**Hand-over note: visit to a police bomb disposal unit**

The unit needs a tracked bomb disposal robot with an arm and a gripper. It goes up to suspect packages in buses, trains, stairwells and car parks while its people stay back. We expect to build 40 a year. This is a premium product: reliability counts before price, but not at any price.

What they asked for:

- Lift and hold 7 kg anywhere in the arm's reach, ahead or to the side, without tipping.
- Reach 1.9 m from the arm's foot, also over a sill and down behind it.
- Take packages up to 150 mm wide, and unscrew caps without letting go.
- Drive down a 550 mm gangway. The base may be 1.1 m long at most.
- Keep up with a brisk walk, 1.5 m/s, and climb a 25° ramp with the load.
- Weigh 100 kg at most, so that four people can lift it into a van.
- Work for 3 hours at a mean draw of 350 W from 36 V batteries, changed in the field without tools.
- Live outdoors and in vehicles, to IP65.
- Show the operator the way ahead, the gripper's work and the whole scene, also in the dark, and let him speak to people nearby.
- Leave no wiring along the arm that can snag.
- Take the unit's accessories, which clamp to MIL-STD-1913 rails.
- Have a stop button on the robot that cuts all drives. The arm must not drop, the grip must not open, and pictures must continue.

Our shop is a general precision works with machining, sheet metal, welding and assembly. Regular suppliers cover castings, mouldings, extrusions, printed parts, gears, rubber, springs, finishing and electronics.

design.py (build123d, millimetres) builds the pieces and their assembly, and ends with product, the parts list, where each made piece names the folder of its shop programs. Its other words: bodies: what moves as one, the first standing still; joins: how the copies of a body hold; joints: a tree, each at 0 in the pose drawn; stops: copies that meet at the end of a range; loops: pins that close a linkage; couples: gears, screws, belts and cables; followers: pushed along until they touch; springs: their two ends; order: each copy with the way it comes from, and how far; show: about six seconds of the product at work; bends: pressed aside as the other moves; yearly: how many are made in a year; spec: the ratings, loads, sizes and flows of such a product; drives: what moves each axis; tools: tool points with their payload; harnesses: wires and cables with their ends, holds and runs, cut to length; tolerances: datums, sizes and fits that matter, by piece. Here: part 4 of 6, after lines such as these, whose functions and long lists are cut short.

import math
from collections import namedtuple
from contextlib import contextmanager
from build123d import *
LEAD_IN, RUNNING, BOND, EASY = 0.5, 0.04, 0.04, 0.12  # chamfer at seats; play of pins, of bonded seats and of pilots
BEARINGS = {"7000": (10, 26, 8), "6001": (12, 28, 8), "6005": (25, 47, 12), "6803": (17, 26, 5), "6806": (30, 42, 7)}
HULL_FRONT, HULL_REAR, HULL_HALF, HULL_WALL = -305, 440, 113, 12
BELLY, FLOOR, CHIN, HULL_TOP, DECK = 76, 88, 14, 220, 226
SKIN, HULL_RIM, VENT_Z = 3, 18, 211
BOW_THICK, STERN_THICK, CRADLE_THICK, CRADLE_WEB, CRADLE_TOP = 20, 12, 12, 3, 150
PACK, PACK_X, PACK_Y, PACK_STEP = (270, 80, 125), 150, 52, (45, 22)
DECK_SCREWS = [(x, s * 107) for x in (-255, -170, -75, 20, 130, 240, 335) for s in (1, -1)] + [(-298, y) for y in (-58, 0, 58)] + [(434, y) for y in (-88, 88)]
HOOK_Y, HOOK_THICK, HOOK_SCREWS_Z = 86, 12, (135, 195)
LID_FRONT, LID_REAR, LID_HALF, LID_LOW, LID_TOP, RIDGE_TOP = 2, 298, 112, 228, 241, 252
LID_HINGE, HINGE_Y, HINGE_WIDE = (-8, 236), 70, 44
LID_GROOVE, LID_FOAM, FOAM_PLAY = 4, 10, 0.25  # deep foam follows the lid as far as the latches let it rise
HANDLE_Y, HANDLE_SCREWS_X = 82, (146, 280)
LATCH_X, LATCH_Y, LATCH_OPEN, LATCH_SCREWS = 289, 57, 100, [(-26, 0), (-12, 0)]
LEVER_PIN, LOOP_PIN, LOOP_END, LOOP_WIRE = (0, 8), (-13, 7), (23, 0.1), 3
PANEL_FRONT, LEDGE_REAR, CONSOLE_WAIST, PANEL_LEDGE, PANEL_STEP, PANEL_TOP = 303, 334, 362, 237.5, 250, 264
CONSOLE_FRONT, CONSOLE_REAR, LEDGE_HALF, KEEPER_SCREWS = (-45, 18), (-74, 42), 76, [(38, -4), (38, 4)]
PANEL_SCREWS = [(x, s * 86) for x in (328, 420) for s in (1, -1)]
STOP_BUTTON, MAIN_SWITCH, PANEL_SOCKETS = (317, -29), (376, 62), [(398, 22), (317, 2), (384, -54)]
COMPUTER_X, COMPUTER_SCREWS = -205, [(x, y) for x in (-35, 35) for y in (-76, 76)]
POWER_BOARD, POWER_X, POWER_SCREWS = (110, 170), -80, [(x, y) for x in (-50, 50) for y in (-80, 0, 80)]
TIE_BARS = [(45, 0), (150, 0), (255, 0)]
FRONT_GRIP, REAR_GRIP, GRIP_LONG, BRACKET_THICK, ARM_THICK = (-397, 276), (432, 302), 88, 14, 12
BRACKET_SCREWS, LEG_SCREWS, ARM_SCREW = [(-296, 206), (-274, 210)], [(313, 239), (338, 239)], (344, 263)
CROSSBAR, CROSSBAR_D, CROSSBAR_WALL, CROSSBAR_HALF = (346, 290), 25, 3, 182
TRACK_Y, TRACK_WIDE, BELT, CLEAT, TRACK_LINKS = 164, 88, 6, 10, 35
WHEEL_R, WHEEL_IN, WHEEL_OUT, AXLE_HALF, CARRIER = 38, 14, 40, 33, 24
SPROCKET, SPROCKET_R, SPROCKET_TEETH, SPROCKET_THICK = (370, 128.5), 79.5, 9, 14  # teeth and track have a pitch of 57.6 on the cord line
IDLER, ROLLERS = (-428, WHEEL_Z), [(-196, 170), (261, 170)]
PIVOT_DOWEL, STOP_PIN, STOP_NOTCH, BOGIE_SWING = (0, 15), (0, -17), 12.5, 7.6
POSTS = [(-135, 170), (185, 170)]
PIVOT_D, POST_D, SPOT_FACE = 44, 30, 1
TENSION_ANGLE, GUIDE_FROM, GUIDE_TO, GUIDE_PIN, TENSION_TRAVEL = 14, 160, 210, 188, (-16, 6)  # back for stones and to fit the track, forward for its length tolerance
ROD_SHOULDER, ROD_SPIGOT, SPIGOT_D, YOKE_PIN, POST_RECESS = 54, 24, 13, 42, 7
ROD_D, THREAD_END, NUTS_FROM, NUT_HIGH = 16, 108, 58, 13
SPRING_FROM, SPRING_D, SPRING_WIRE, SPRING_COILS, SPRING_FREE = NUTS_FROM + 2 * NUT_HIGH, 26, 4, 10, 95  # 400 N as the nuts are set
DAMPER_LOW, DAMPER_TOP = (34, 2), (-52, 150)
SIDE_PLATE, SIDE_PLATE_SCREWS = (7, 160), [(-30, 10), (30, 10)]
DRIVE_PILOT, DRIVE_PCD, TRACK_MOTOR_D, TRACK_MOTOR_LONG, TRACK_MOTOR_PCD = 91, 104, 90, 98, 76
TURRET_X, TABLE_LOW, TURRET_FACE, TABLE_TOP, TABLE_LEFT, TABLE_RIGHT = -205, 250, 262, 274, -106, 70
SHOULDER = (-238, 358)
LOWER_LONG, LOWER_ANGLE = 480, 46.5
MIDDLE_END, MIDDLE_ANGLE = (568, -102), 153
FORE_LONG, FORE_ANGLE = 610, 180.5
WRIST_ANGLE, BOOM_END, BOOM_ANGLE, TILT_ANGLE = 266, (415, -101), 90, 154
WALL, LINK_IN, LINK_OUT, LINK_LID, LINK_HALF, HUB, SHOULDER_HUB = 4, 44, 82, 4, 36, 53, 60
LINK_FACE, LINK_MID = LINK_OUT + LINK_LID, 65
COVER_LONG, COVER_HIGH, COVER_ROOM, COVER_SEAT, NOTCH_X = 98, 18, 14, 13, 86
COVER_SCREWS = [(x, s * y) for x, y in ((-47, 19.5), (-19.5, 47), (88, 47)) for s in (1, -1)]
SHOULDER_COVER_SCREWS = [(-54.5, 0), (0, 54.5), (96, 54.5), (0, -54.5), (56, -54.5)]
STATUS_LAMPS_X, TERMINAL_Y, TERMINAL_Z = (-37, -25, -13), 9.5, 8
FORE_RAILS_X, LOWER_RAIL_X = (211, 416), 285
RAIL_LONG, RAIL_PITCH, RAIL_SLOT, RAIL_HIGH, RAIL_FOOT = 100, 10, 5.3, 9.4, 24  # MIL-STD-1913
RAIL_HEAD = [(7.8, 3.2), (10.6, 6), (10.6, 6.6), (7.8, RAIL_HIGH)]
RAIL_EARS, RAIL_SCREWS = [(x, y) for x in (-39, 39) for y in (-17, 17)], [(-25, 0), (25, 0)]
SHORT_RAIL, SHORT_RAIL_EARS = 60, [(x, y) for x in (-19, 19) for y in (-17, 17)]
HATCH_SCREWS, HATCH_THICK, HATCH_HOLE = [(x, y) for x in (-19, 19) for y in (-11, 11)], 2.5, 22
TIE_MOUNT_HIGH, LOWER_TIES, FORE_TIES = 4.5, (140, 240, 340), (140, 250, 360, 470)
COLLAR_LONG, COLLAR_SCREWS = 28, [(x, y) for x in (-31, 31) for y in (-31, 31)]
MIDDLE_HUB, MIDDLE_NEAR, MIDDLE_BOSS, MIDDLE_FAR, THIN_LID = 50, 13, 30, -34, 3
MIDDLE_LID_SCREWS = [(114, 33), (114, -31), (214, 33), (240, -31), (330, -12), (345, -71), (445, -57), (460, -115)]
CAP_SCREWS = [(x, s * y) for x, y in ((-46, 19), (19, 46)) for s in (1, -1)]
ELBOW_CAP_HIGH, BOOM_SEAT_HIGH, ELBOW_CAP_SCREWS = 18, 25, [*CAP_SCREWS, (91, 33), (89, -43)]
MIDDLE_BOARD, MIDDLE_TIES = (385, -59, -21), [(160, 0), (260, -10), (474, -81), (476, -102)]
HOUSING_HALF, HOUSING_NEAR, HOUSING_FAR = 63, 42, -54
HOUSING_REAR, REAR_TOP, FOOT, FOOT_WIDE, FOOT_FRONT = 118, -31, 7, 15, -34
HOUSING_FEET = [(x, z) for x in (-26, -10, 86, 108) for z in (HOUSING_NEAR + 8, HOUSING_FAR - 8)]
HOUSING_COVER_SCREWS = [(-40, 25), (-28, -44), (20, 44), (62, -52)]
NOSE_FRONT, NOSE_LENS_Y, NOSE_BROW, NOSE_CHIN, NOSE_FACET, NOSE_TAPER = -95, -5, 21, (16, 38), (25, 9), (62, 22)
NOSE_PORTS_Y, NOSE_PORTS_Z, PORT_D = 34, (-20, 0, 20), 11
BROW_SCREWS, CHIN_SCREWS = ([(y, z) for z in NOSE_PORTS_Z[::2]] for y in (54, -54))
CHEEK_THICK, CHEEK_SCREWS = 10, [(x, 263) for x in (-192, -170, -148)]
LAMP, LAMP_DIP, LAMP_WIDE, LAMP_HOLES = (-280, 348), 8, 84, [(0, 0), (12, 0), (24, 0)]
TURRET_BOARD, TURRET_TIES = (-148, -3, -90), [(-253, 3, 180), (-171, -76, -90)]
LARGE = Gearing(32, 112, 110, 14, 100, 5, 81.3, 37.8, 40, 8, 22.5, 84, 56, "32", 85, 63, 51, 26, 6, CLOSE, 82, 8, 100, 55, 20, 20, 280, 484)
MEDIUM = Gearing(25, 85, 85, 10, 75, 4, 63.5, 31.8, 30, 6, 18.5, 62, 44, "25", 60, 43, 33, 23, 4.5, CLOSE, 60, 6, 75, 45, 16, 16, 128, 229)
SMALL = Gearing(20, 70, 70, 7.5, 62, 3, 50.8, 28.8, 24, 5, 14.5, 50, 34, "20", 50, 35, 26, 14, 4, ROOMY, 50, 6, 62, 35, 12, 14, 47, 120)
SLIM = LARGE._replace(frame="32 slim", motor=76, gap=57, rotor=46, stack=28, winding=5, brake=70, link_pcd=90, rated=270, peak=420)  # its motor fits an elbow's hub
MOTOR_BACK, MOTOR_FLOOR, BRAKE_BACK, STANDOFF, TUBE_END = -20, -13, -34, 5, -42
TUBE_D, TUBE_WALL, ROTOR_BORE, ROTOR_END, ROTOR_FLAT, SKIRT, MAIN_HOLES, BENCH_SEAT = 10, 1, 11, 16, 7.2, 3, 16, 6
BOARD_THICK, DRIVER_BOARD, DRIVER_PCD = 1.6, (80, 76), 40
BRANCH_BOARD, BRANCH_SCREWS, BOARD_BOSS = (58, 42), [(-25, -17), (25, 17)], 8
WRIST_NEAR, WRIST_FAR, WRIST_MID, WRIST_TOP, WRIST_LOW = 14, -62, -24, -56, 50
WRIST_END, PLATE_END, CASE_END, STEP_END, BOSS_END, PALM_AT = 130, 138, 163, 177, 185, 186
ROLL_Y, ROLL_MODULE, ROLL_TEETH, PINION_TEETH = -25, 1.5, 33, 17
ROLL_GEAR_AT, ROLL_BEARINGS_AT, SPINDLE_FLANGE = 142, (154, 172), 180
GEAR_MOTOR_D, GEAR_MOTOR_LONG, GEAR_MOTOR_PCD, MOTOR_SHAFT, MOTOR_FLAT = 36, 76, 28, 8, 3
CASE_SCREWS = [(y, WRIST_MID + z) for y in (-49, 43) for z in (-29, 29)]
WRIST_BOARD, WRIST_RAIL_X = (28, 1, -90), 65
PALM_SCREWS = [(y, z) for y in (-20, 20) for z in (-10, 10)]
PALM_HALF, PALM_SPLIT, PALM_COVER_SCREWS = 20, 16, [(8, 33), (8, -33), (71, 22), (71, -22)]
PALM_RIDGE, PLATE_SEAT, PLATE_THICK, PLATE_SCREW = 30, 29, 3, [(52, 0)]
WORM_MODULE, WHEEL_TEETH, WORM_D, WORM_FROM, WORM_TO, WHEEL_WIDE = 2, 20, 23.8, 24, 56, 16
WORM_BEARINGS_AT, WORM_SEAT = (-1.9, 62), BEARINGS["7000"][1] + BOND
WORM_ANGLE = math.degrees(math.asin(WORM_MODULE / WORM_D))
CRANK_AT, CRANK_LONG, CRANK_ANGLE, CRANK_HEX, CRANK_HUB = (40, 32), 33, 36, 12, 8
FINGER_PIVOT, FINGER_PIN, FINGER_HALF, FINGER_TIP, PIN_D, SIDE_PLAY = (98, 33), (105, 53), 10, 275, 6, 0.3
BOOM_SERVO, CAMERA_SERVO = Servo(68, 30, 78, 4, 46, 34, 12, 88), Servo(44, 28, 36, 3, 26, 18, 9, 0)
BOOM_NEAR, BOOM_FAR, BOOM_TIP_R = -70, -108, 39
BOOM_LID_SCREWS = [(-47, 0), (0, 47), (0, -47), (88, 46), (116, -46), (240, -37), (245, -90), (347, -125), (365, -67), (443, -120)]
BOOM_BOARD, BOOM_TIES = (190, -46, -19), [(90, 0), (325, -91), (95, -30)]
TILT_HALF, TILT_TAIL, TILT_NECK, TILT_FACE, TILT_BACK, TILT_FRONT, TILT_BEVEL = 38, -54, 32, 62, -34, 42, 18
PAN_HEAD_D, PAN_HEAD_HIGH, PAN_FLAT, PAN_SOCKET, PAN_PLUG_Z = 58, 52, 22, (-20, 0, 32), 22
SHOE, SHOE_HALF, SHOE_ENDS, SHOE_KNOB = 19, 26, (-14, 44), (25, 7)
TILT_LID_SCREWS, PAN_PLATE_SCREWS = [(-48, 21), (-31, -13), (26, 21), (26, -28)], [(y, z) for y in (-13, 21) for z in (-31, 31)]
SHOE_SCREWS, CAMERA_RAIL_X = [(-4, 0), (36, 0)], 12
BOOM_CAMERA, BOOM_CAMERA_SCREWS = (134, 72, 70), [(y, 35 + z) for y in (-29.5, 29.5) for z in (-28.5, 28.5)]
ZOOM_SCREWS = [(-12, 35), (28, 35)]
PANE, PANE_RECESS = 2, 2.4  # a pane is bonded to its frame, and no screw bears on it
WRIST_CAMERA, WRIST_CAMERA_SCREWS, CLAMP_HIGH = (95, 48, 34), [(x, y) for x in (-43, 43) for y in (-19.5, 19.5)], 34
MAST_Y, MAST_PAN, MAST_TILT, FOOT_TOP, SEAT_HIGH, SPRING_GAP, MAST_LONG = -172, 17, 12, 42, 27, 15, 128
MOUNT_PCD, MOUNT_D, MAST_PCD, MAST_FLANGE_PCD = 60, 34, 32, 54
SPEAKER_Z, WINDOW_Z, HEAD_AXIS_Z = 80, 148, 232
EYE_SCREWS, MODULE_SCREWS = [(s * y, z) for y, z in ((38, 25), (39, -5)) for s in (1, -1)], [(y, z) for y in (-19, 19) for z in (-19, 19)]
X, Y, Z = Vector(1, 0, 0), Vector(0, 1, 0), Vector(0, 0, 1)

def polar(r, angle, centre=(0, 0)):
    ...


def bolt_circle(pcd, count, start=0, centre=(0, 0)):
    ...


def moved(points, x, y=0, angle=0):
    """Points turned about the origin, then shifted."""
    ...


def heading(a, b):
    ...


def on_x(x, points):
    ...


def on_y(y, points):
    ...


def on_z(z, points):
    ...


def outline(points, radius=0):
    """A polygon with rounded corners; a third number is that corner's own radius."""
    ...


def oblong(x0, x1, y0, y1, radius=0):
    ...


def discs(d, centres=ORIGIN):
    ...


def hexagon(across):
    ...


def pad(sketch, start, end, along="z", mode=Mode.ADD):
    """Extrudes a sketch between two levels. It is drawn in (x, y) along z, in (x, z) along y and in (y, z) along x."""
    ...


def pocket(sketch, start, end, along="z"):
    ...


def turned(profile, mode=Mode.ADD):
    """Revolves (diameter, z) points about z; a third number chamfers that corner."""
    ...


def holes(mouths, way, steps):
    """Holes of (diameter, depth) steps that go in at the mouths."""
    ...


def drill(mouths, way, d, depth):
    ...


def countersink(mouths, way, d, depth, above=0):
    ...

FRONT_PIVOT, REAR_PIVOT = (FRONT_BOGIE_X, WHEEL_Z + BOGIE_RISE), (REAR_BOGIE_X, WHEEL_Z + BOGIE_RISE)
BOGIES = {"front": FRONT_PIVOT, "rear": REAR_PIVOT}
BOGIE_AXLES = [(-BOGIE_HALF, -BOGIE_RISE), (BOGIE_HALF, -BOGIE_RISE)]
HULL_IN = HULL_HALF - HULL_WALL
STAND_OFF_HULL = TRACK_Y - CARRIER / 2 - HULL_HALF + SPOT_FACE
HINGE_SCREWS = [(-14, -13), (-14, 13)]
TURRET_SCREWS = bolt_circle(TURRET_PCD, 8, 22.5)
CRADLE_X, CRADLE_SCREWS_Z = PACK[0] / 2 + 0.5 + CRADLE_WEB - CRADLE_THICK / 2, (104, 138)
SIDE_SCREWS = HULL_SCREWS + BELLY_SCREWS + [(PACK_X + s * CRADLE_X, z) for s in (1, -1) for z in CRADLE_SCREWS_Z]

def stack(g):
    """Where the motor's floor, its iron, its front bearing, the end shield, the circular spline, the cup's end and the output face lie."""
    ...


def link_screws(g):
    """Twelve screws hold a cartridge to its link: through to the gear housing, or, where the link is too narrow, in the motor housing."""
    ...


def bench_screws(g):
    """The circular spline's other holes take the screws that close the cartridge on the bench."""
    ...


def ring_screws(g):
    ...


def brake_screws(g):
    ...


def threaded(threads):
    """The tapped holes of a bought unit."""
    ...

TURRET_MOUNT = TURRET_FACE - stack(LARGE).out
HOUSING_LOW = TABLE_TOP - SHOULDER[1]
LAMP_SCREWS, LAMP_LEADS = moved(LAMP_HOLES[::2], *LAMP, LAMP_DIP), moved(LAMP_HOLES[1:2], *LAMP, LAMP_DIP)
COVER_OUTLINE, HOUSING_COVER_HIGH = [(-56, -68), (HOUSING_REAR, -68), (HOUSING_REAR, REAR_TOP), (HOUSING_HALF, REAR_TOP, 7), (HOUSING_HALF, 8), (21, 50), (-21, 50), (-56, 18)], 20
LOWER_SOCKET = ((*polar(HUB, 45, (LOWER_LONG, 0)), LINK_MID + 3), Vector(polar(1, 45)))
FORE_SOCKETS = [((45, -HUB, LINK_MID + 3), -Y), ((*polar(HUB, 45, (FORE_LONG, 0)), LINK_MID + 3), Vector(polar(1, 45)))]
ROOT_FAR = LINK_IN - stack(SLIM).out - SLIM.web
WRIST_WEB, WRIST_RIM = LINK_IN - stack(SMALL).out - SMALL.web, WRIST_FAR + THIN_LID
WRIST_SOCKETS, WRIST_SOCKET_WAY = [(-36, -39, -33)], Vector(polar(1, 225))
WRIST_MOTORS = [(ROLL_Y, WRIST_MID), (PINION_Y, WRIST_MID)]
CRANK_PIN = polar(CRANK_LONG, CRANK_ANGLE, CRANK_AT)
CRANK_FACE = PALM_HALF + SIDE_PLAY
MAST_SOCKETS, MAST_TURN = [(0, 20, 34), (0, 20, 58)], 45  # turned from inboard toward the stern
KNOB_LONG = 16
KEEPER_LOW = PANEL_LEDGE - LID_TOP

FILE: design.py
def make_latch_keeper():
    x, r = LOOP_END[0], LOOP_WIRE / 2
    with BuildPart() as keeper:
        pad(oblong(x - 8, x + 20, -8.5, 8.5, 3), KEEPER_LOW, -r)
        pad(outline([(x - 7, -r), (x - r - 0.1, -r), (x - r - 0.1, r + 0.6, r), (x + r, r + 0.6), (x + r, r + 2.6, 0.9), (x - 4, r + 2.6, 2)]), -4.5, 4.5, "y")
        countersink(on_z(-r, KEEPER_SCREWS), -Z, 3, 2)
    return keeper.part


MOUNT_LONG = 2 * (SEAT_HIGH - 8) + SPRING_GAP
MOUNT_THREADS = [([(0, 0, 0)], Z, 6, 10), ([(0, 0, MOUNT_LONG)], -Z, 6, 10)]


def make_spring_mount():
    coils = [(MOUNT_D - 3 * (k % 3 == 0), 14 + 4.2 * (k // 3) + (0, 1.2, 3)[k % 3]) for k in range(19)]
    with BuildPart() as mount:
        turned([(0, 0), (MOUNT_D, 0, 1), (MOUNT_D, 13), *coils, (MOUNT_D, 40), (MOUNT_D, MOUNT_LONG, 1), (0, MOUNT_LONG)])
        threaded(MOUNT_THREADS)
    return mount.part


DAMPER_FOOT = moved([DAMPER_LOW], *FRONT_PIVOT)[0]
DAMPER_LONG = math.dist(DAMPER_TOP, DAMPER_FOOT)


def make_damper_body():
    with BuildPart() as body:
        pad(discs(12), -4.8, 4.8)
        pad(discs(9.4), 5, 44, "x")
        holes([(44, 0, 0)], -X, [(4.05, 0), (4.05, 12), (7.05, 12), (7.05, 25)])
        drill([(0, 0, 5)], -Z, 6.05, 10)
    return body.part


def make_damper_rod():
    with BuildPart() as rod:
        pad(discs(11, [(DAMPER_LONG, 0)]), -4.8, 4.8)
        pad(discs(4), 25, DAMPER_LONG - 4, "x")
        pad(discs(7), 24, 27, "x")
        drill([(DAMPER_LONG, 0, 5)], -Z, 6.05, 10)
    return rod.part


def make_shoulder_screw():
    with BuildPart() as part:
        turned([(0, -9.5), (5, -9.5, LEAD_IN), (5, 0), (6, 0), (6, 10), (10, 10), (10, 14.5, LEAD_IN), (0, 14.5)])
        pocket(hexagon(3), 12, 14.5)
    return part.part


# ---------------------------------------------------------------- placing, in the order of assembly

PLACES, BODIES, STEPS = {}, {"frame": []}, [[]]
JOINS, JOINTS, COUPLES, DRIVES, STOPS, LOOPS, SPRINGS, FOLLOWERS, BENDS = ([] for _ in range(9))
WIRED = {}  # what the harnesses end on or are tied to: a short name for each copy
HOME, OVER, IN_FRAME = Location(), Rot(180, 0, 0), Pos(0, 0, PANE_RECESS - PANE)


def point(place, *at):
    return [round(v, 3) for v in (place * Pos(*at)).position]


def direction(place, way):
    return [round(v, 6) for v in (place * Pos(way)).position - place.position]


def upright(x, z, angle=0, y=0):
    """A frame in a fore-and-aft plane, its x raised by angle and its z toward the robot's left."""
    return Pos(x, y, z) * Plane.XZ.location * Rot(0, 0, angle)


def facing(origin, z_dir, x_dir=None):
    return Plane(origin, x_dir=x_dir, z_dir=z_dir).location


def place_of(copy):
    piece, _, number = copy.rpartition("-")
    return PLACES[piece][int(number) - 1]


def step(items, way=Z, travel=60, **more):
    """One step of assembly with its (piece, body, place) items. They come from way, as the first place sees it."""
    names = []
    for piece, body, place in items:
        PLACES.setdefault(piece, []).append(place)
        names.append(f"{piece}-{len(PLACES[piece])}")
        BODIES.setdefault(body, []).append(names[-1])
    straight = STEPS[-1] and not {"path", "in_place"} & more.keys()
    STEPS[-1].append({"put": names, **({"from": direction(items[0][2], way), "travel": travel} if straight else {}), **more})
    return names


def fit_unit(parts, *places, **how):
    return step([(piece, body, place) for place in places for piece, body in parts.items()], **how)


def fit_pair(piece, case, case_at, output, output_at, **how):
    return step([(piece, case, case_at), (piece + " output", output, output_at)], **how)


def fit(piece, body, *places, to=None, by="glue", **how):
    names = fit_unit({piece: body}, *places, **how)
    JOINS.extend([name, to, by] for name in names if to)
    return names[0] if len(names) == 1 else names


def screws(kind, d, length, body, frame, seats, way, sideways=False):
    """Screws that bear at the seats and are driven along way. Under an overhang they are brought in sideways.

    All are set with medium thread-locker, which also seals those that reach inside.
    """
    piece, places = f"{kind} screw M{d}x{length}", [frame * facing(at, -way) for at in seats]
    if not sideways:
        return fit(piece, body, *places, travel=length + 15)
    middle = sum(map(Vector, seats), Vector()) / len(seats)
    return [fit(piece, body, place, path=[direction(place, Z * (length + 5)), direction(frame, (Vector(at) - middle) * 2)]) for at, place in zip(seats, places)]


@contextmanager
def group(name, frame=HOME, way=Z, travel=120):
    STEPS.append([])
    yield
    steps = STEPS.pop()
    STEPS[-1] += [{"group": name, "steps": steps}, {"put": ["@" + name], "from": direction(frame, way), "travel": travel}]


def joint(name, on, moves, place, axis=Z, kind="hinge", **more):
    JOINTS.append({"name": name, "type": kind, "on": on, "moves": moves, "at": point(place, 0, 0, 0), "axis": direction(place, axis), **more})


def bearing(number, place, housing, shaft, **how):
    """A ball bearing between two (copy, body) pairs."""
    outer, inner = fit_unit({f"Bearing {number} outer ring": housing[1], f"Bearing {number} inner ring": shaft[1]}, place, **how)
    JOINS.extend([[outer, housing[0], "press"], [inner, shaft[0], "press"]])


def next_copy(piece):
    return f"{piece}-{len(PLACES.get(piece, [])) + 1}"


def sealed(piece, seal, body, place, way=Z):
    """A lid that has its gasket stuck into it first."""
    with group(next_copy(piece).lower() + " with gasket", place, way, 50):
        fit(seal, body, place, to=fit(piece, body, place), way=-way)


def board(piece, body, place, holes_at, standoffs=True):
    """A board on standoffs, or on bosses, whose foot lies at place."""
    if standoffs:
        fit("Standoff", body, *(place * Pos(*at) for at in holes_at), travel=20)
    place = place * Pos(0, 0, STANDOFF if standoffs else BOARD_BOSS)
    name = fit(piece, body, place)
    screws("Cap", 3, 5 if standoffs else 8, body, place, on_z(BOARD_THICK, holes_at), -Z)
    return name


RATIO = 160


def cartridge(name, g, fixed, output, carrier_first, limits, speed):
    """Builds a joint cartridge on the bench, screws it to its link and adds its driver board."""
    z, size, frame, rotor, at, turned_to = stack(g), f" {g.size}", " " + g.frame, name + " rotor", CARTRIDGES[name], OUTPUTS[name]
    with group(name + " cartridge", at):
        inner = step([("Output bearing inner ring" + size, output, turned_to), ("Output bearing outer ring" + size, fixed, at)])[0]
        cup = fit("Flexspline" + size, output, turned_to, way=-Z)
        screws("Cap", g.hub_screw, 2 * g.hub_screw, output, turned_to, on_z(z.cup - g.hub_screw + 1, bolt_circle(g.hub_pcd, 8)), Z)
        fit("Gear housing" + size, fixed, at, way=-Z, travel=100)
        screws("Cap", g.screw, g.ring_screw, fixed, at, on_z(z.out - 2.5 - g.screw, ring_screws(g)), -Z)
        fit("Circular spline" + size, fixed, at, way=-Z)
        fit("Joint seal" + size, fixed, at * Pos(0, 0, z.out - 7), travel=20)
        with group(name + " motor", at, -Z):
            housing = fit("Motor housing" + frame, fixed, at), fixed
            shaft = next_copy("Rotor shaft" + frame), rotor
            bearing("6803", at * Pos(0, 0, MOTOR_FLOOR - 5), housing, shaft)
            stator, WIRED[name + " motor"] = fit_unit({"Motor stator" + frame: fixed, "Motor windings" + frame: fixed}, at)
            JOINS.append([stator, housing[0], "glue"])
            with group(rotor, at):
                fit("Rotor shaft" + frame, rotor, at)
                magnets = fit("Motor rotor" + frame, rotor, at, to=shaft[0])
            bearing("6803", at * Pos(0, 0, z.front), (next_copy("End shield" + size), fixed), shaft)
            fit("End shield" + size, fixed, at)
            generator = fit("Wave generator" + size, rotor, at, to=shaft[0])
            WIRED[name + " brake"], disc = fit_unit({"Brake" + frame: fixed, "Brake disc" + frame: rotor}, at, way=-Z)
            JOINS.append([disc, shaft[0], "glue"])
            screws("Cap", 3, g.bay.brake_screw, fixed, at, on_z(BRAKE_BACK + g.bay.brake_seat, brake_screws(g)), Z)
        screws("Cap", g.screw, g.main_screw - WALL - BENCH_SEAT, fixed, at, on_z(BENCH_SEAT, bench_screws(g)), Z)
        tube = fit("Cable tube" + size, output, at, to=inner, travel=150)
        fit("Encoder magnet", output, at, to=tube, way=-Z)
    screws("Cap", g.screw, 12 if g.link_pcd < g.pcd else g.main_screw, fixed, at, on_z(-WALL, link_screws(g)), Z)
    WIRED[name] = board("Driver board", fixed, at * Pos(0, 0, BRAKE_BACK) * OVER, bolt_circle(DRIVER_PCD, 3))
    joint(name, *((fixed, output) if carrier_first else (output, fixed)), at * Pos(0, 0, z.cup + g.bearing / 2), -Z, range=limits)
    joint(rotor, fixed, rotor, at, -Z)
    COUPLES.append({"follows": rotor, "drive": name, "ratio": -RATIO if carrier_first else RATIO, "between": [generator, cup], "unit": True})
    DRIVES.append({"joint": name, "by": [stator, magnets], "rated": g.rated, "peak": g.peak, "speed": speed, "brake": True})


def output_screws(g, at, body):
    screws("Cap", g.hub_screw, g.out_screw, body, at, on_z(stack(g).out + g.web, bolt_circle(g.out_pcd, 8, 22.5)), -Z)


def camera_actuator(name, at, case, output_frame, output, case_first, limits, axis=Z, **how):
    """A camera actuator behind a wall; at is its output face."""
    parts = fit_pair("Camera actuator", case, at, output, clocked(at, output_frame), way=-Z, **how)
    screws("Countersunk", 3, 10, case, at, on_z(-1, bolt_circle(CAMERA_SERVO.pcd, 4, 45)), -Z)
    joint(name, *((case, output) if case_first else (output, case)), at * Pos(0, 0, -9), axis, range=limits)
    DRIVES.append({"joint": name, "by": parts, "rated": 2.4, "peak": 4.8, "speed": 55, "brake": True})
    WIRED[name] = parts[0]


def road_wheel(name, centre, outward):
    place = facing(centre.position, outward, X)
    wheel = fit("Road wheel", name, place)
    screws("Countersunk", 5, 12, name, place, [(0, 0, WHEEL_OUT - 3)], -Z)
    return wheel


def wheel_set(name, place, carrier, inward):
    """A live axle in two bearings, with its inner wheel; the outer one follows the track."""
    axle, inset = (next_copy("Wheel axle"), name), CARRIER / 2 - BEARINGS["6001"][2]
    bearing("6001", place * OVER * Pos(0, 0, inset), carrier, axle)
    fit("Wheel axle", name, place)
    bearing("6001", place * Pos(0, 0, inset), carrier, axle)
    joint(name, carrier[1], name, place)
    return name, place, road_wheel(name, place, inward)

def running_gear(side, s):
    """One track with its drive, bogies, roller beam and tensioner; s is the sign of its y."""
    drive, out, wheels = side + " track", Y * s, []
    outward = lambda at, y: facing((at[0], s * y, at[1]), out, X * -s)
    at = facing((SPROCKET[0], s * HULL_HALF, SPROCKET[1]), out, X)
    with group(side + " drive", at, travel=140):
        housing, shaft = (fit("Drive housing", "frame", at), "frame"), (next_copy("Drive shaft"), drive)
        bearing("6005", at * Pos(0, 0, 5), housing, shaft, way=-Z)
        fit("Drive shaft", drive, at, way=-Z, travel=90)
        fit("Bearing spacer", drive, at * Pos(0, 0, 17))
        bearing("6005", at * Pos(0, 0, 20), housing, shaft)
        fit("Sprocket key", drive, at * Pos(6.5, 0, 36), path=[direction(at, X * 4), direction(at, Z * 40)])
        fit("Shaft seal", "frame", at * Pos(0, 0, 33), to=housing[0], by="press")
        motor = fit_unit({"Track motor": "frame", "Track motor shaft": drive}, at * Pos(0, 0, -HULL_WALL), way=-Z)
        screws("Cap", 6, 25, "frame", at, on_z(1, bolt_circle(TRACK_MOTOR_PCD, 4)), -Z)
    screws("Cap", 6, 16, "frame", at, on_z(7, bolt_circle(DRIVE_PCD, 4, 45)), -Z)
    hub = at * Pos(0, 0, TRACK_Y - HULL_HALF)
    joint(drive, "frame", drive, upright(*SPROCKET, y=s * (HULL_HALF + 18)))
    DRIVES.append({"joint": drive, "by": motor, "rated": 20, "peak": 45, "speed": 1260, "brake": True})
    WIRED[drive] = motor[0]

    for end, centre in BOGIES.items():
        body, place, pivot = f"{side} {end} bogie", upright(*centre, y=s * TRACK_Y), outward(centre, HULL_HALF - SPOT_FACE)
        fit("Pivot dowel", "frame", pivot * Pos(*PIVOT_DOWEL, -8), to=side.title() + " hull side-1", by="press")
        stub = fit("Bogie pivot", "frame", pivot)
        screws("Button", 10, 25, "frame", HOME, on_y(s * HULL_IN, [centre]), out)
        with group(body, pivot):
            bogie = fit(side.title() + " bogie", body, place)
            for face in (place, place * OVER):
                fit("Pivot bush", body, face * Pos(0, 0, CARRIER / 2), to=bogie, by="press")
            stop = fit("Stop pin", body, pivot * Pos(*STOP_PIN, STAND_OFF_HULL - 8), to=bogie, by="press")
            wheels += [wheel_set(f"{body} wheel {k}", place * Pos(*axle), (bogie, body), -out) for k, axle in enumerate(BOGIE_AXLES, 1)]
        end_face = pivot * Pos(0, 0, STAND_OFF_HULL + CARRIER + 1.1)
        fit("Pivot cap", "frame", end_face)
        screws("Countersunk", 5, 12, "frame", end_face, [(0, 0, 3.5)], -Z)
        joint(body, "frame", body, place, range=[-BOGIE_SWING, BOGIE_SWING], holds_by="load")
        STOPS.extend({"joint": body, "at": limit, "between": [stop, stub]} for limit in (-BOGIE_SWING, BOGIE_SWING))

    fit("Beam post", "frame", *(outward(post, HULL_HALF - SPOT_FACE) for post in POSTS))
    middle, slide, tensioner = upright(0, 0, y=s * TRACK_Y), upright(*IDLER, TENSION_ANGLE, s * TRACK_Y), side + " tensioner"
    along, face = slide * facing((0, 0, 0), X, Y), TRACK_Y + CARRIER / 2
    damper, strut = side + " damper", upright(*DAMPER_TOP, heading(DAMPER_TOP, DAMPER_FOOT), s * (face + 5))
    with group(side + " beam", at):
        beam = fit("Roller beam", "frame", middle)
        fit_unit({"Damper body": damper, "Damper rod": damper + " rod"}, strut, way=Z * -s)
        fit("Shoulder screw", "frame", outward(DAMPER_TOP, face))
        fit("Side plate", "frame", outward(SIDE_PLATE, face))
        screws("Cap", 5, 30, "frame", outward(SIDE_PLATE, face), on_z(-CARRIER, SIDE_PLATE_SCREWS), Z)
        wheels += [wheel_set(f"{side} roller {k}", middle * Pos(*roller), (beam, "frame"), -out) for k, roller in enumerate(ROLLERS, 1)]
        with group(tensioner, slide, -X):
            rod = fit("Tension rod", tensioner, along)
            for k in (1, 0):  # the first sets the spring, the second locks it
                fit("Adjusting nut", tensioner, along * Location((0, 0, NUTS_FROM + k * NUT_HIGH), 30 * k), way=-Z)
            yoke = fit("Idler yoke", tensioner, slide, way=-X)
            fit("Guide pin", tensioner, slide * Pos(YOKE_PIN, 0, -CARRIER / 2), to=yoke, by="press")
            wheels.append(wheel_set(side + " idler", slide, (yoke, tensioner), -out))
            spring = fit("Tension spring", tensioner, along * Pos(0, 0, SPRING_FROM), travel=140)
        guide = fit("Guide pin", "frame", slide * Pos(GUIDE_PIN, 0, -CARRIER / 2), to=beam, by="press")
    joint(tensioner, "frame", tensioner, slide * Pos(GUIDE_PIN, 0, 0), -X, "slide", range=list(TENSION_TRAVEL))
    STOPS.extend({"joint": tensioner, "at": limit, "between": [rod, guide]} for limit in TENSION_TRAVEL)
    SPRINGS.append({"copy": spring, "from": [tensioner, point(slide, SPRING_FROM, 0, 0)], "to": ["frame", point(slide, GUIDE_FROM, 0, 0)]})
    screws("Cap", 10, 70, "frame", HOME, on_y(s * (face - POST_RECESS), POSTS), -out)
    fit("Shoulder screw", f"{side} front bogie", outward(DAMPER_FOOT, face))
    joint(damper, "frame", damper, strut)
    joint(damper + " rod", damper, damper + " rod", strut * Pos(36, 0, 0), X, "slide", range=[-5, 5])
    LOOPS.append({"between": [damper + " rod", f"{side} front bogie"], "at": point(strut, DAMPER_LONG, 0, 0), "axis": [0, 1, 0]})

    with group(side + " sprocket", at):  # the endless track is laid round its sprocket, and both slide on from the side
        sprocket, track = fit("Sprocket", drive, hub), fit("Track", "frame", middle, in_place="wound")
    fit("End cap", drive, hub * Pos(0, 0, 10))
    screws("Countersunk", 8, 20, drive, hub, [(0, 0, 15.5)], -Z)
    for name, centre, inner in wheels:
        outer = road_wheel(name, centre, out)
        if "idler" in name:  # it takes the track with it as it moves
            BENDS.extend([[track, inner], [track, outer]])
        COUPLES.append({"follows": name, "drive": drive, "between": [inner, sprocket], "belt": track})


def carrying_grip(at, face, thick, s):
    fit("Grip", "frame", facing((at[0], face, at[1]), Y * s))
    screws("Button", 8, 30, "frame", HOME, on_y(face - s * thick, [at]), Y * s)


def base():
    fit("Belly", "frame", HOME)
    fit("Bow", "frame", HOME, way=-X)
    fit("Stern", "frame", HOME, way=X)
    fit("Pack cradle", "frame", Pos(PACK_X + CRADLE_X, 0), Pos(PACK_X - CRADLE_X, 0) * Rot(0, 0, 180))
    for side, s in (("Left", -1), ("Right", 1)):
        fit(side + " hull side", "frame", HOME, way=Y * s)
        screws("Countersunk", 4, 20, "frame", HOME, on_y(s * HULL_HALF, SIDE_SCREWS), Y * -s)
        fit("Tow hook", "frame", upright(HULL_FRONT, 0, y=s * HOOK_Y), way=-X)
        screws("Cap", 6, 30, "frame", HOME, [(HULL_FRONT + BOW_THICK, s * HOOK_Y, z) for z in HOOK_SCREWS_Z], -X)
    running_gear("left", -1)
    running_gear("right", 1)
    WIRED["computer"] = fit("Computer", "frame", Pos(COMPUTER_X, 0, FLOOR), travel=150)
    screws("Cap", 3, 8, "frame", HOME, on_z(FLOOR + 3, moved(COMPUTER_SCREWS, COMPUTER_X)), -Z)
    WIRED["power"] = board("Power board", "frame", Pos(POWER_X, 0, FLOOR), POWER_SCREWS)
    fit("Tie bar", "frame", *(Pos(*at, FLOOR) for at in TIE_BARS))
    fit("Vent", "frame", facing((HULL_REAR, 0, VENT_Z), X, Y))
    sealed("Deck", "Deck gasket", "frame", HOME)
    screws("Countersunk", 5, 14, "frame", HOME, on_z(DECK, DECK_SCREWS), -Z)
    with group("rear panel"):
        fit("Panel gasket", "frame", HOME, to=fit("Rear panel", "frame", HOME), way=-Z)
        at = Pos(*STOP_BUTTON, PANEL_TOP)
        joint("stop button", "frame", "stop button", at, kind="slide", range=[-3, 0], holds_by=fit_unit({"Emergency stop switch": "frame", "Emergency stop button": "stop button"}, at))
        at = Pos(*MAIN_SWITCH, PANEL_STEP)
        joint("main switch", "frame", "main switch", at, range=[0, 90], holds_by=fit_unit({"Main switch": "frame", "Main switch knob": "main switch"}, at))
        WIRED["stop button"], WIRED["main switch"] = "Emergency stop switch-1", "Main switch-1"
        WIRED["panel drive"], WIRED["panel video"], WIRED["panel service"] = fit("Round socket", "frame", *(Pos(*at, PANEL_TOP) for at in PANEL_SOCKETS))
        fit("Dust cap", "frame", place_of(WIRED["panel service"]), travel=25)
    screws("Cap", 6, 25, "frame", HOME, on_z(PANEL_STEP - 6, PANEL_SCREWS), -Z)
    for s in (1, -1):
        side, face, middle = s * HULL_HALF, s * (HULL_HALF + BRACKET_THICK), upright(0, 0, y=s * (HULL_HALF + BRACKET_THICK / 2))
        fit("Grip bracket", "frame", middle, way=Z * -s)
        screws("Button", 8, 25, "frame", HOME, on_y(face, BRACKET_SCREWS), Y * -s)
        carrying_grip(FRONT_GRIP, face, BRACKET_THICK, s)
        with group(next_copy("Crossbar leg").lower() + " with grip", way=Y * s):
            fit("Crossbar leg", "frame", middle)
            fit("Grip arm", "frame", upright(0, 0, y=side - s * ARM_THICK / 2), way=Z * s)
            screws("Button", 8, 25, "frame", HOME, on_y(face, [ARM_SCREW]), Y * -s)
            carrying_grip(REAR_GRIP, side, ARM_THICK, s)
        screws("Button", 8, 25, "frame", HOME, on_y(face, LEG_SCREWS), Y * -s)
    fit("Crossbar", "frame", upright(*CROSSBAR), travel=340)
    screws("Set", 6, 10, "frame", HOME, [(CROSSBAR[0], s * (HULL_HALF + BRACKET_THICK / 2), CROSSBAR[1] + CROSSBAR_D / 2 + 6) for s in (1, -1)], -Z)


def battery_bay():
    WIRED["left pack"], WIRED["right pack"] = fit("Battery pack", "frame", *(Pos(PACK_X, s * PACK_Y, FLOOR) for s in (-1, 1)), to="Belly-1", by="rests", travel=150)
    hinges = [Pos(LID_HINGE[0], s * HINGE_Y, LID_HINGE[1]) for s in (-1, 1)]
    latches, keepers = [Pos(LATCH_X, s * LATCH_Y, LID_TOP) for s in (-1, 1)], ["Latch keeper-1", "Latch keeper-2"]
    with group("battery lid"):
        lid = fit("Battery lid", "lid", HOME)
        fit("Lid gasket", "lid", Pos(0, 0, LID_LOW + LID_GROOVE), to=lid, way=-Z)
        fit("Lid handle", "lid", *(Pos(0, s * HANDLE_Y, LID_TOP) for s in (1, -1)))
        screws("Button", 5, 12, "lid", HOME, [(x, s * HANDLE_Y, LID_TOP - SKIN) for x in HANDLE_SCREWS_X for s in (1, -1)], Z)
        fit("Pack pad", "lid", *(Pos(x, s * PACK_Y, LID_TOP - SKIN) * Rot(-90, 0, 0) for x in (80, 208) for s in (1, -1)), to=lid, way=-Z)
        for name, s, hinge, at, keeper in zip(("left latch", "right latch"), (-1, 1), hinges, latches, keepers):
            hung = at * Pos(LOOP_PIN[0], 0, LOOP_PIN[1]) * Rot(0, -heading(LOOP_PIN, LOOP_END), 0)
            *toggle, loop = step([("Latch base", "lid", at), ("Latch lever", name, at), ("Latch loop", name + " loop", hung)])
            joint(name, "lid", name, at * Pos(LEVER_PIN[0], 0, LEVER_PIN[1]), Y, range=[0, LATCH_OPEN], holds_by=toggle)
            joint(name + " loop", name, name + " loop", hung, Y, range=[-LATCH_OPEN, 0], holds_by="hand")
            FOLLOWERS.append({"joint": name + " loop", "between": [loop, keeper, lid], "toward": 1})
            screws("Cap", 3, 8, "lid", at, on_z(-SKIN, LATCH_SCREWS), Z)
            fit("Latch keeper", "frame", at, path=[[-4, 0, 0], [0, 0, -30]])
            block = fit("Lid hinge", "frame", hinge, way=-X)
            fit("Hinge pin", "frame", hinge * facing((0, -s * 19, 0), Y * s), to=block, by="press", travel=70)
    for at in latches:
        screws("Countersunk", 3, 8, "frame", at, on_z(-LOOP_WIRE / 2, KEEPER_SCREWS), -Z)
    screws("Button", 4, 12, "frame", HOME, [point(hinge, *at, DECK + 6 - LID_HINGE[1]) for hinge in hinges for at in HINGE_SCREWS], -Z)
    joint("lid", "frame", "lid", upright(*LID_HINGE), range=[0, 78], after={"left latch": LATCH_OPEN, "right latch": LATCH_OPEN}, holds_by="hand")


SHOULDER_AT = upright(*SHOULDER)
LOWER_AT = upright(*SHOULDER, LOWER_ANGLE)
LOWER_ELBOW = polar(LOWER_LONG, LOWER_ANGLE, SHOULDER)
MIDDLE_AT = upright(*LOWER_ELBOW, MIDDLE_ANGLE)
UPPER_ELBOW = moved([MIDDLE_END], *LOWER_ELBOW, MIDDLE_ANGLE)[0]
FORE_AT, BOOM_AT = upright(*UPPER_ELBOW, FORE_ANGLE), upright(*UPPER_ELBOW, BOOM_ANGLE)
WRIST_AT = upright(*polar(FORE_LONG, FORE_ANGLE, UPPER_ELBOW), WRIST_ANGLE)
PALM = WRIST_AT * Pos(PALM_AT, ROLL_Y, WRIST_MID)
TILT_AT = upright(*moved([BOOM_END], *UPPER_ELBOW, BOOM_ANGLE)[0], TILT_ANGLE) * Pos(0, 0, BOOM_FAR - THIN_LID - 1 - TILT_HALF)
PAN_AT = TILT_AT * facing((TILT_FACE + WALL + 1, 0, 0), X, Y)
BOOM_CAMERA_AT = PAN_AT * Pos(0, 0, PAN_HEAD_HIGH + SHOE)
WRIST_RAIL_AT = WRIST_AT * facing((WRIST_RAIL_X, WRIST_TOP, WRIST_MID - 4), -Y, X)
WRIST_CAMERA_AT = WRIST_RAIL_AT * Pos(0, 0, CLAMP_HIGH)
FOOT_AT = Pos(CROSSBAR[0], MAST_Y, CROSSBAR[1])
MAST_AT = FOOT_AT * Pos(0, 0, FOOT_TOP + 2 * SEAT_HIGH + SPRING_GAP)
POLE_AT = MAST_AT * Rot(0, 0, -MAST_TURN)
HEAD_AT = MAST_AT * Pos(0, 0, MAST_LONG + 1) * Rot(0, 0, 180 + MAST_PAN)
EYE_AT = HEAD_AT * Pos(0, 0, HEAD_AXIS_Z) * Rot(0, MAST_TILT, 0)
NEAR_END = Pos(0, 0, LINK_IN) * OVER
CARTRIDGES = {
    "turret": Pos(TURRET_X, 0, TURRET_MOUNT),
    "shoulder": LOWER_AT * NEAR_END,
    "lower elbow": LOWER_AT * Pos(LOWER_LONG, 0) * Rot(0, 0, 180) * NEAR_END,
    "upper elbow": FORE_AT * NEAR_END,
    "wrist pitch": FORE_AT * Pos(FORE_LONG, 0) * Rot(0, 0, 180) * NEAR_END,
}


def clocked(place, frame):
    return facing(place.position, direction(place, Z), direction(frame, X))


OUTPUTS = {name: clocked(CARTRIDGES[name], frame) for name, frame in zip(CARTRIDGES, (HOME, SHOULDER_AT, MIDDLE_AT, MIDDLE_AT, WRIST_AT))}


def turret():
    with group("turret drive", travel=130):
        fit("Turret base", "frame", Pos(TURRET_X, 0, 0))
        cartridge("turret", LARGE, "frame", "turret", True, [-175, 175], 25)
    screws("Button", 6, 16, "frame", HOME, on_z(DECK + 8, moved(TURRET_SCREWS, TURRET_X)), -Z)
    fit("Turret table", "turret", HOME)
    output_screws(LARGE, OUTPUTS["turret"], "turret")
    WIRED["turret branch"] = board("Branch board", "turret", Pos(*TURRET_BOARD[:2], TABLE_TOP) * Rot(0, 0, TURRET_BOARD[2]), BRANCH_SCREWS)
    WIRED["turret ties"] = fit("Tie mount", "turret", *(Location((x, y, TABLE_TOP), angle) for x, y, angle in TURRET_TIES), to="Turret table-1")
    fit("Shoulder housing", "turret", SHOULDER_AT, way=Y)
    screws("Cap", 6, 20, "turret", SHOULDER_AT, on_y(HOUSING_LOW + FOOT, HOUSING_FEET), -Y)
    with group("turret nose", way=-X):
        nose = fit("Turret nose", "turret", SHOULDER_AT)
        lens = SHOULDER_AT * facing((NOSE_FRONT, NOSE_LENS_Y, 0), -X, Y)
        WIRED["nose lamp"] = fit("Nose lamp", "turret", lens * Pos(NOSE_PORTS_Y - NOSE_LENS_Y, 0, -5), to=nose, way=-Z)
        WIRED["drive camera"] = fit("Drive camera", "turret", lens * Pos(0, 0, -5), way=-Z)
        with group("lens bezel", lens):
            fit("Camera window", "turret", lens * IN_FRAME, to=fit("Lens bezel", "turret", lens), way=-Z)
        screws("Countersunk", 3, 16, "turret", lens, on_z(5, MODULE_SCREWS), -Z)
    screws("Cap", 4, 12, "turret", SHOULDER_AT, on_x(-HOUSING_HALF - 5, BROW_SCREWS), X)
    screws("Cap", 4, 30, "turret", SHOULDER_AT, on_x(-HOUSING_HALF - 23, CHIN_SCREWS), X)


def lamps():
    """The left lamp stands on the cheek that guards the shoulder, the right one on the shoulder housing's cover."""
    face, back = CHEEK_THICK - TABLE_LEFT, HOUSING_COVER_HIGH - HOUSING_FAR
    for side, s in (("left", -1), ("right", 1)):
        with group(side + " lamp", way=Y * s):
            if s < 0:
                fit("Lamp cheek", "turret", upright(0, 0, y=TABLE_LEFT))
            else:
                fit("Housing gasket", "turret", SHOULDER_AT, to=fit("Housing cover", "turret", SHOULDER_AT))
                fit("Lamp spacer", "turret", upright(*LAMP, LAMP_DIP, face), way=-Z)
            at = upright(*LAMP, LAMP_DIP, s * (face + LAMP_WIDE / 2))
            WIRED[side + " lamp"] = fit_unit(dict.fromkeys(("Lamp body", "Lamp reflector", "Lamp lens"), "turret"), at, way=Z * -s)[0]
            kind, length, seat_y = ("Countersunk", 20, TABLE_LEFT) if s < 0 else ("Cap", 55, back - SKIN)
            screws(kind, 6, length, "turret", HOME, on_y(seat_y, LAMP_SCREWS), Y * s)
            screws("Button", 6, 10, "turret", at, [(0, 0, -s * LAMP_WIDE / 2)], Z * s)
    screws("Button", 5, 20, "turret", HOME, on_y(-face, CHEEK_SCREWS), Y)
    screws("Cap", 4, 20, "turret", SHOULDER_AT, on_z(HOUSING_FAR - 15, HOUSING_COVER_SCREWS), Z)


def tie_mounts(body, floor, points, up=Z):
    """Mounts for the trunk's ties, stuck on a link's floor."""
    WIRED[body + " ties"] = fit("Tie mount", body, *(floor * facing((*at, 0), up, X) for at in points), to=body.capitalize() + "-1")


def rail(body, at):
    fit("Plain rail", body, at)
    screws("Cap", 4, 8, body, at, on_z(4, RAIL_SCREWS), -Z)


def short_rail(body, at):
    fit("Short rail", body, at)
    screws("Countersunk", 4, 10, body, at, on_z(2.8, SHORT_RAIL_EARS), -Z)


def arm():
    with group("lower link", LOWER_AT):
        fit("Lower link", "lower link", LOWER_AT)
        tie_mounts("lower link", LOWER_AT * Pos(0, 0, LINK_IN + WALL), [(x, 0) for x in LOWER_TIES])
        cartridge("shoulder", LARGE, "lower link", "turret", False, [-46, 134], 15)
        cartridge("lower elbow", SLIM, "lower link", "middle link", True, [-190, 65], 20)
        WIRED["lower elbow socket"] = fit("Round socket", "lower link", LOWER_AT * facing(*LOWER_SOCKET))
    output_screws(LARGE, OUTPUTS["shoulder"], "turret")
    fit("Middle link", "middle link", MIDDLE_AT, way=-Z, travel=80)
    output_screws(SLIM, OUTPUTS["lower elbow"], "middle link")
    tie_mounts("middle link", MIDDLE_AT * Pos(0, 0, MIDDLE_NEAR - SKIN), MIDDLE_TIES, -Z)
    WIRED["middle branch"] = board("Branch board", "middle link", MIDDLE_AT * Pos(*MIDDLE_BOARD[:2], MIDDLE_NEAR - 3) * Rot(0, 0, MIDDLE_BOARD[2]) * OVER, BRANCH_SCREWS, False)
    with group("forearm", FORE_AT):
        fit("Forearm", "forearm", FORE_AT)
        tie_mounts("forearm", FORE_AT * Pos(0, 0, LINK_IN + WALL), [(x, 0) for x in FORE_TIES])
        fit("Wrist collar", "forearm", CARTRIDGES["wrist pitch"])
        screws("Cap", 3, 10, "forearm", CARTRIDGES["wrist pitch"], on_z(-WALL, COLLAR_SCREWS), Z)
        cartridge("upper elbow", MEDIUM, "forearm", "middle link", False, [-200, 120], 25)
        cartridge("wrist pitch", SMALL, "forearm", "wrist", True, [-195, 25], 30)
        WIRED["upper elbow socket"], WIRED["wrist pitch socket"] = (fit("Round socket", "forearm", FORE_AT * facing(*at)) for at in FORE_SOCKETS)
        for x in FORE_RAILS_X:
            rail("forearm", FORE_AT * facing((x, LINK_HALF, LINK_MID), Y, X))
    output_screws(MEDIUM, OUTPUTS["upper elbow"], "middle link")


def close_link(link, body, frame, lids, ends):
    fit(body.capitalize() + " gasket", body, frame, to=body.capitalize() + "-1")
    for lid in lids:
        fit(lid, body, frame)
    screws("Countersunk", 4, 12, body, frame, on_z(LINK_FACE, link.lid_screws), -Z)
    for name in ends:
        at = CARTRIDGES[name] * OVER * Pos(0, 0, LINK_FACE - LINK_IN)
        if name == "shoulder":
            sealed("Shoulder cover", "Shoulder gasket", body, at)
            screws("Cap", 4, 20, body, at, on_z(COVER_SEAT - 5, SHOULDER_COVER_SCREWS), -Z)
            continue
        if name == "lower elbow":
            sealed("Plain joint cover", "Cover gasket", body, at)
        else:
            with group(name + " cover", at, travel=50):
                cover = fit("Joint cover", body, at)
                fit("Cover gasket", body, at, to=cover, way=-Z)
                for colour, x in zip(("Green", "Amber", "Red"), STATUS_LAMPS_X):
                    fit(colour + " light pipe", body, at * Pos(x, 0, COVER_HIGH), to=cover)
                WIRED[name + " plus"], WIRED[name + " minus"] = fit("Spring terminal", body, *(at * facing((NOTCH_X, s * TERMINAL_Y, TERMINAL_Z), X, Y) for s in (1, -1)))
        screws("Cap", 4, 25, body, at, on_z(COVER_SEAT, COVER_SCREWS), -Z)
    for x in link.rails:
        fit("Side rail", body, frame * Pos(x, 0, LINK_FACE))
        screws("Button", 4, 8, body, frame * Pos(x, 0, LINK_FACE), on_z(2.8, RAIL_EARS), -Z)
    for x, y in link.hatches:
        at = frame * facing((x, y, LINK_MID), Y * math.copysign(1, y), X)
        sealed("Hatch", "Hatch gasket", body, at)
        screws("Button", 3, 6, body, at, on_z(HATCH_THICK, HATCH_SCREWS), -Z)


def gripper():
    along = PALM * facing((0, 0, 0), X, Y)
    seats = next_copy("Roll spindle"), fit("Palm", "palm", PALM)
    with group("worm with bearings", along, -Z, 90):  # pressed together on the bench; the outer rings slide in with retaining compound
        worm = fit("Worm", "worm", along)
        for at, way, housing in zip(WORM_BEARINGS_AT, (-Z, Z), seats):
            outer, inner = fit_unit({"Bearing 7000 outer ring": "palm", "Bearing 7000 inner ring": "worm"}, along * Pos(0, 0, at), way=way)
            JOINS.extend([[inner, worm, "press"], [outer, housing, "glue"]])
    sides = [("rear", 1, PALM), ("front", -1, PALM * OVER)]
    for side, s, _ in sides:
        at = PALM * Pos(CRANK_AT[0], s * CRANK_AT[1]) * Rot(0, 0, s * CRANK_ANGLE)
        wheel = fit(side.title() + " worm wheel", side + " crank", at, travel=45, at=point(at, 0, 0, 0), lead=round(math.pi * WORM_MODULE * WHEEL_TEETH / math.sin(math.radians(WORM_ANGLE))))
        COUPLES.append({"follows": side + " crank", "drive": "grip", "ratio": s / WHEEL_TEETH, "between": [wheel, worm]})
    fit("Palm cover", "palm", PALM)
    screws("Button", 4, 12, "palm", PALM, on_z(PALM_HALF, PALM_COVER_SCREWS), -Z)
    fit("Centre plate", "palm", PALM)
    screws("Button", 4, 8, "palm", PALM, on_z(PLATE_SEAT + PLATE_THICK, PLATE_SCREW), -Z)
    joint("grip", "palm", "worm", along * Pos(0, 0, CRANK_AT[0]), -Z, range=[0, 520])
    for side, _, half in sides:
        crank, link, finger = side + " crank", side + " finger link", side + " finger"
        axle, pins = half * Pos(*CRANK_AT) * Rot(0, 0, CRANK_ANGLE), [half * Pos(*at) for at in (CRANK_PIN, FINGER_PIVOT, FINGER_PIN)]
        fit("Finger", finger, half, way=Y)
        fit("Finger link", link, pins[0] * Rot(0, 0, heading(CRANK_PIN, FINGER_PIN)), way=Y)
        for at, body in zip(pins[1:], ("palm", link)):
            fit("Finger pin", body, at)
            for end in (at, at * OVER):
                fit("Pin cap", body, end * Pos(0, 0, PALM_HALF))
                screws("Countersunk", 4, 10, body, end, [(0, 0, PALM_HALF + 3.5)], -Z)
        fit("Crank axle", crank, axle)
        fit("Crank pin", crank, pins[0])
        for end in (axle, axle * OVER):
            fit("Crank", crank, end * Pos(0, 0, CRANK_FACE))
            fit("Pin cap", crank, end * Pos(0, 0, CRANK_FACE + CRANK_HUB))
            screws("Countersunk", 4, 10, crank, end, [(0, 0, CRANK_FACE + CRANK_HUB + 3.5)], -Z)
            screws("Button", 4, 6, crank, end, [(CRANK_LONG, 0, CRANK_FACE + 5)], -Z)
        normal = Z if side == "rear" else -Z
        joint(crank, "palm", crank, axle, normal)
        joint(link, crank, link, pins[0], normal)
        joint(finger, "palm", finger, pins[1], normal)
        LOOPS.append({"between": [link, finger], "at": point(pins[2], 0, 0, 0), "axis": direction(PALM, Z)})
    fit("Roll spindle", "palm", along * Pos(0, 0, -PALM_AT), way=-Z)
    screws("Countersunk", 4, 16, "palm", along, on_z(SPINDLE_FLANGE - PALM_AT, PALM_SCREWS), Z)

def wrist():
    fit("Wrist housing", "wrist", WRIST_AT, way=-Z)
    output_screws(SMALL, OUTPUTS["wrist pitch"], "wrist")
    WIRED["wrist branch"] = board("Branch board", "wrist", WRIST_AT * Pos(*WRIST_BOARD[:2], WRIST_WEB) * Rot(0, 0, WRIST_BOARD[2]) * OVER, BRANCH_SCREWS, False)
    WIRED["wrist socket"] = fit("Round socket", "wrist", WRIST_AT * facing(WRIST_SOCKETS[0], WRIST_SOCKET_WAY))
    roll, side = (WRIST_AT * facing((0, *centre), X, Y) for centre in WRIST_MOTORS)
    with group("wrist motors", roll):
        fit("Motor plate", "wrist", WRIST_AT)
        motors = []
        for at, body in ((roll, "worm"), (side, "roll pinion")):
            motors.append(fit_unit({"Wrist gear motor": "wrist", "Wrist gear motor shaft": body}, at * Pos(0, 0, WRIST_END), way=-Z))
            screws("Countersunk", 3, 12, "wrist", at, on_z(PLATE_END, bolt_circle(GEAR_MOTOR_PCD, 4, 45)), -Z)
        fit("Worm coupling", "worm", roll * Pos(0, 0, WRIST_END + 11.5), to=motors[0][1])
        pinion = fit("Roll pinion", "roll pinion", side * Pos(0, 0, WRIST_END + 11.5), to=motors[1][1])
    WIRED["grip"], WIRED["wrist roll"] = motors[0][0], motors[1][0]
    with group("gripper", roll):
        gripper()
        with group("gear case", roll, -Z):
            case = fit("Gear case", "wrist", WRIST_AT), "wrist"
            for at, way in zip(ROLL_BEARINGS_AT, (-Z, Z)):
                bearing("6806", roll * Pos(0, 0, at), case, ("Roll spindle-1", "palm"), way=way)
        fit("Roll key", "palm", roll * Pos(10, 0, ROLL_GEAR_AT + 1), path=[direction(roll, X * 3), direction(roll, Z * -30)])
        gear = fit("Roll gear", "palm", roll * Pos(0, 0, ROLL_GEAR_AT), way=-Z)
        fit("Circlip", "palm", roll * Pos(0, 0, ROLL_GEAR_AT - 1.2), way=-Z)
    screws("Cap", 3, 35, "wrist", WRIST_AT, on_x(CASE_END - 4, CASE_SCREWS), -X, sideways=True)
    joint("wrist roll", "wrist", "palm", roll * Pos(0, 0, 166))
    joint("roll pinion", "wrist", "roll pinion", side * Pos(0, 0, WRIST_END))
    COUPLES.append({"follows": "roll pinion", "drive": "wrist roll", "ratio": -ROLL_TEETH / PINION_TEETH, "between": [pinion, gear]})
    DRIVES.append({"joint": "wrist roll", "by": motors[1], "rated": 15, "peak": 22, "speed": 90})
    DRIVES.append({"joint": "grip", "by": motors[0], "rated": 8, "peak": 12, "speed": 130, "with": "wrist roll"})

    rail("wrist", WRIST_RAIL_AT)
    at, (long, _, high) = WRIST_CAMERA_AT, WRIST_CAMERA
    with group("wrist camera", at, -X, 160):
        fit("Rail clamp", "wrist", WRIST_RAIL_AT)
        fit("Wrist camera case", "wrist", at)
        screws("Button", 4, 12, "wrist", at, [(x, 0, WALL) for x in (-28, 0)], -Z)
        WIRED["wrist camera"] = fit("Wrist camera", "wrist", at * facing((long / 2, 0, 16), X, Y))
        fit("Cable gland", "wrist", at * facing((-long / 2, 0, 18), -X, Y))
    screws("Set", 4, 6, "wrist", WRIST_RAIL_AT, [(x, -16.6, 6.3) for x in (-35, 5)], Y)
    WIRED["wrist lead"] = step([("Camera plug", "wrist", place_of(WIRED["wrist socket"])), ("Wrist camera lead", "wrist", at)])[1]
    fit("Wrist camera lid", "wrist", at * Pos(0, 0, high))
    screws("Countersunk", 3, 10, "wrist", at, on_z(high + 4, WRIST_CAMERA_SCREWS), -Z)


def boom():
    lid = MIDDLE_AT * Pos(0, 0, MIDDLE_FAR - THIN_LID)
    fit("Middle link gasket", "middle link", MIDDLE_AT, to="Middle link-1", way=-Z)
    fit("Middle link lid", "middle link", MIDDLE_AT, way=-Z)
    screws("Countersunk", 3, 8, "middle link", lid, on_z(0, MIDDLE_LID_SCREWS), Z)
    sealed("Elbow cap", "Elbow cap gasket", "middle link", MIDDLE_AT * Pos(0, 0, ROOT_FAR), -Z)
    screws("Button", 3, 8, "middle link", MIDDLE_AT, on_z(ROOT_FAR - 3, ELBOW_CAP_SCREWS), Z)
    seat_at = lid * Pos(*MIDDLE_END) * Rot(0, 0, 180)
    face = seat_at * Pos(0, 0, -BOOM_SEAT_HIGH)
    with group("boom drive", seat_at, -Z):
        parts = fit_pair("Boom actuator", "boom", clocked(face, BOOM_AT), "middle link", face)
        fit("Boom seat gasket", "middle link", seat_at, to=fit("Boom seat", "middle link", seat_at))
        screws("Countersunk", 4, 10, "middle link", face, on_z(WALL, bolt_circle(BOOM_SERVO.out_pcd, 4, 45)), -Z)
    screws("Button", 3, 10, "middle link", seat_at, on_z(-3, CAP_SCREWS), Z)
    fit("Boom gasket", "boom", BOOM_AT, to=fit("Boom", "boom", BOOM_AT, way=-Z), way=-Z)
    screws("Cap", 4, 8, "boom", BOOM_AT, on_z(BOOM_NEAR - 3, bolt_circle(BOOM_SERVO.pcd, 4, 45)), Z)
    WIRED["boom"] = parts[0]
    tie_mounts("boom", BOOM_AT * Pos(0, 0, BOOM_NEAR - SKIN), BOOM_TIES, -Z)
    WIRED["boom branch"] = board("Branch board", "boom", BOOM_AT * Pos(*BOOM_BOARD[:2], BOOM_NEAR - 3) * Rot(0, 0, BOOM_BOARD[2]) * OVER, BRANCH_SCREWS, False)
    joint("boom", "middle link", "boom", face * Pos(0, 0, -8), range=[-105, 75])
    DRIVES.append({"joint": "boom", "by": parts, "rated": 16, "peak": 34, "speed": 25, "brake": True})

    tilt = TILT_AT * Pos(0, 0, TILT_HALF + 1)
    with group("camera head", BOOM_AT, -Z):
        fit("Tilt housing", "tilt housing", TILT_AT)
        camera_actuator("camera tilt", tilt, "tilt housing", BOOM_AT, "boom", False, [-115, 20], travel=80)
        with group("pan drive", PAN_AT):
            fit("Pan plate", "tilt housing", PAN_AT * Pos(0, 0, -1 - WALL))
            camera_actuator("camera pan", PAN_AT, "tilt housing", PAN_AT, "pan head", True, [-175, 175])
        screws("Countersunk", 3, 10, "tilt housing", PAN_AT, on_z(-1, PAN_PLATE_SCREWS), -Z)
        fit("Pan head", "pan head", PAN_AT)
        screws("Cap", 3, 10, "pan head", PAN_AT, on_z(WALL, bolt_circle(CAMERA_SERVO.out_pcd, 4, 45)), -Z)
        WIRED["boom socket"] = fit("Round socket", "pan head", PAN_AT * facing(PAN_SOCKET, -X, Y))
        fit("Boom lid", "boom", BOOM_AT)
        screws("Countersunk", 3, 10, "boom", BOOM_AT, on_z(BOOM_FAR, bolt_circle(CAMERA_SERVO.out_pcd, 4, 45, BOOM_END)), -Z)
    screws("Countersunk", 3, 10, "boom", BOOM_AT, on_z(BOOM_FAR - THIN_LID, BOOM_LID_SCREWS), Z)
    fit("Tilt gasket", "tilt housing", TILT_AT, to="Tilt housing-1", way=-Z)
    fit("Tilt lid", "tilt housing", TILT_AT, way=-Z)
    screws("Countersunk", 3, 8, "tilt housing", TILT_AT, on_z(-TILT_HALF, TILT_LID_SCREWS), Z)
    at, (long, wide, high) = BOOM_CAMERA_AT, BOOM_CAMERA
    shoe = at * Pos(0, 0, -SHOE)
    fit("Blanking plug", "pan head", PAN_AT * facing((0, PAN_FLAT, PAN_PLUG_Z), Y), travel=20)
    short_rail("pan head", shoe)
    with group("boom camera case", at, X, 70):
        fit("Boom camera case", "pan head", at)
        short_rail("pan head", at * Pos(CAMERA_RAIL_X, 0, high))
        fit("Camera shoe", "pan head", shoe, way=-Z)
        screws("Countersunk", 4, 16, "pan head", shoe, on_z(RAIL_HIGH, SHOE_SCREWS), Z)
    fit("Clamp knob", "pan head", shoe * facing(on_y(RAIL_HEAD[1][0] + KNOB_LONG, [SHOE_KNOB])[0], Y), travel=25)
    fit("Cable gland", "pan head", at * facing((-long / 2, 0, high / 2), -X, Y))
    WIRED["boom lead"] = step([("Camera plug", "pan head", place_of(WIRED["boom socket"])), ("Boom camera lead", "pan head", at)])[1]
    WIRED["zoom camera"] = fit("Zoom camera", "pan head", at, way=X, travel=110)
    screws("Countersunk", 3, 10, "pan head", at, on_y(wide / 2, ZOOM_SCREWS), -Y)
    front = at * facing((long / 2 - 5, 0, 0), X, Y)
    with group("boom camera front", front):
        fit("Zoom window", "pan head", front * Pos(0, high / 2) * IN_FRAME, to=fit("Boom camera front", "pan head", front), way=-Z)
    screws("Countersunk", 3, 10, "pan head", front, on_z(5, BOOM_CAMERA_SCREWS), -Z)
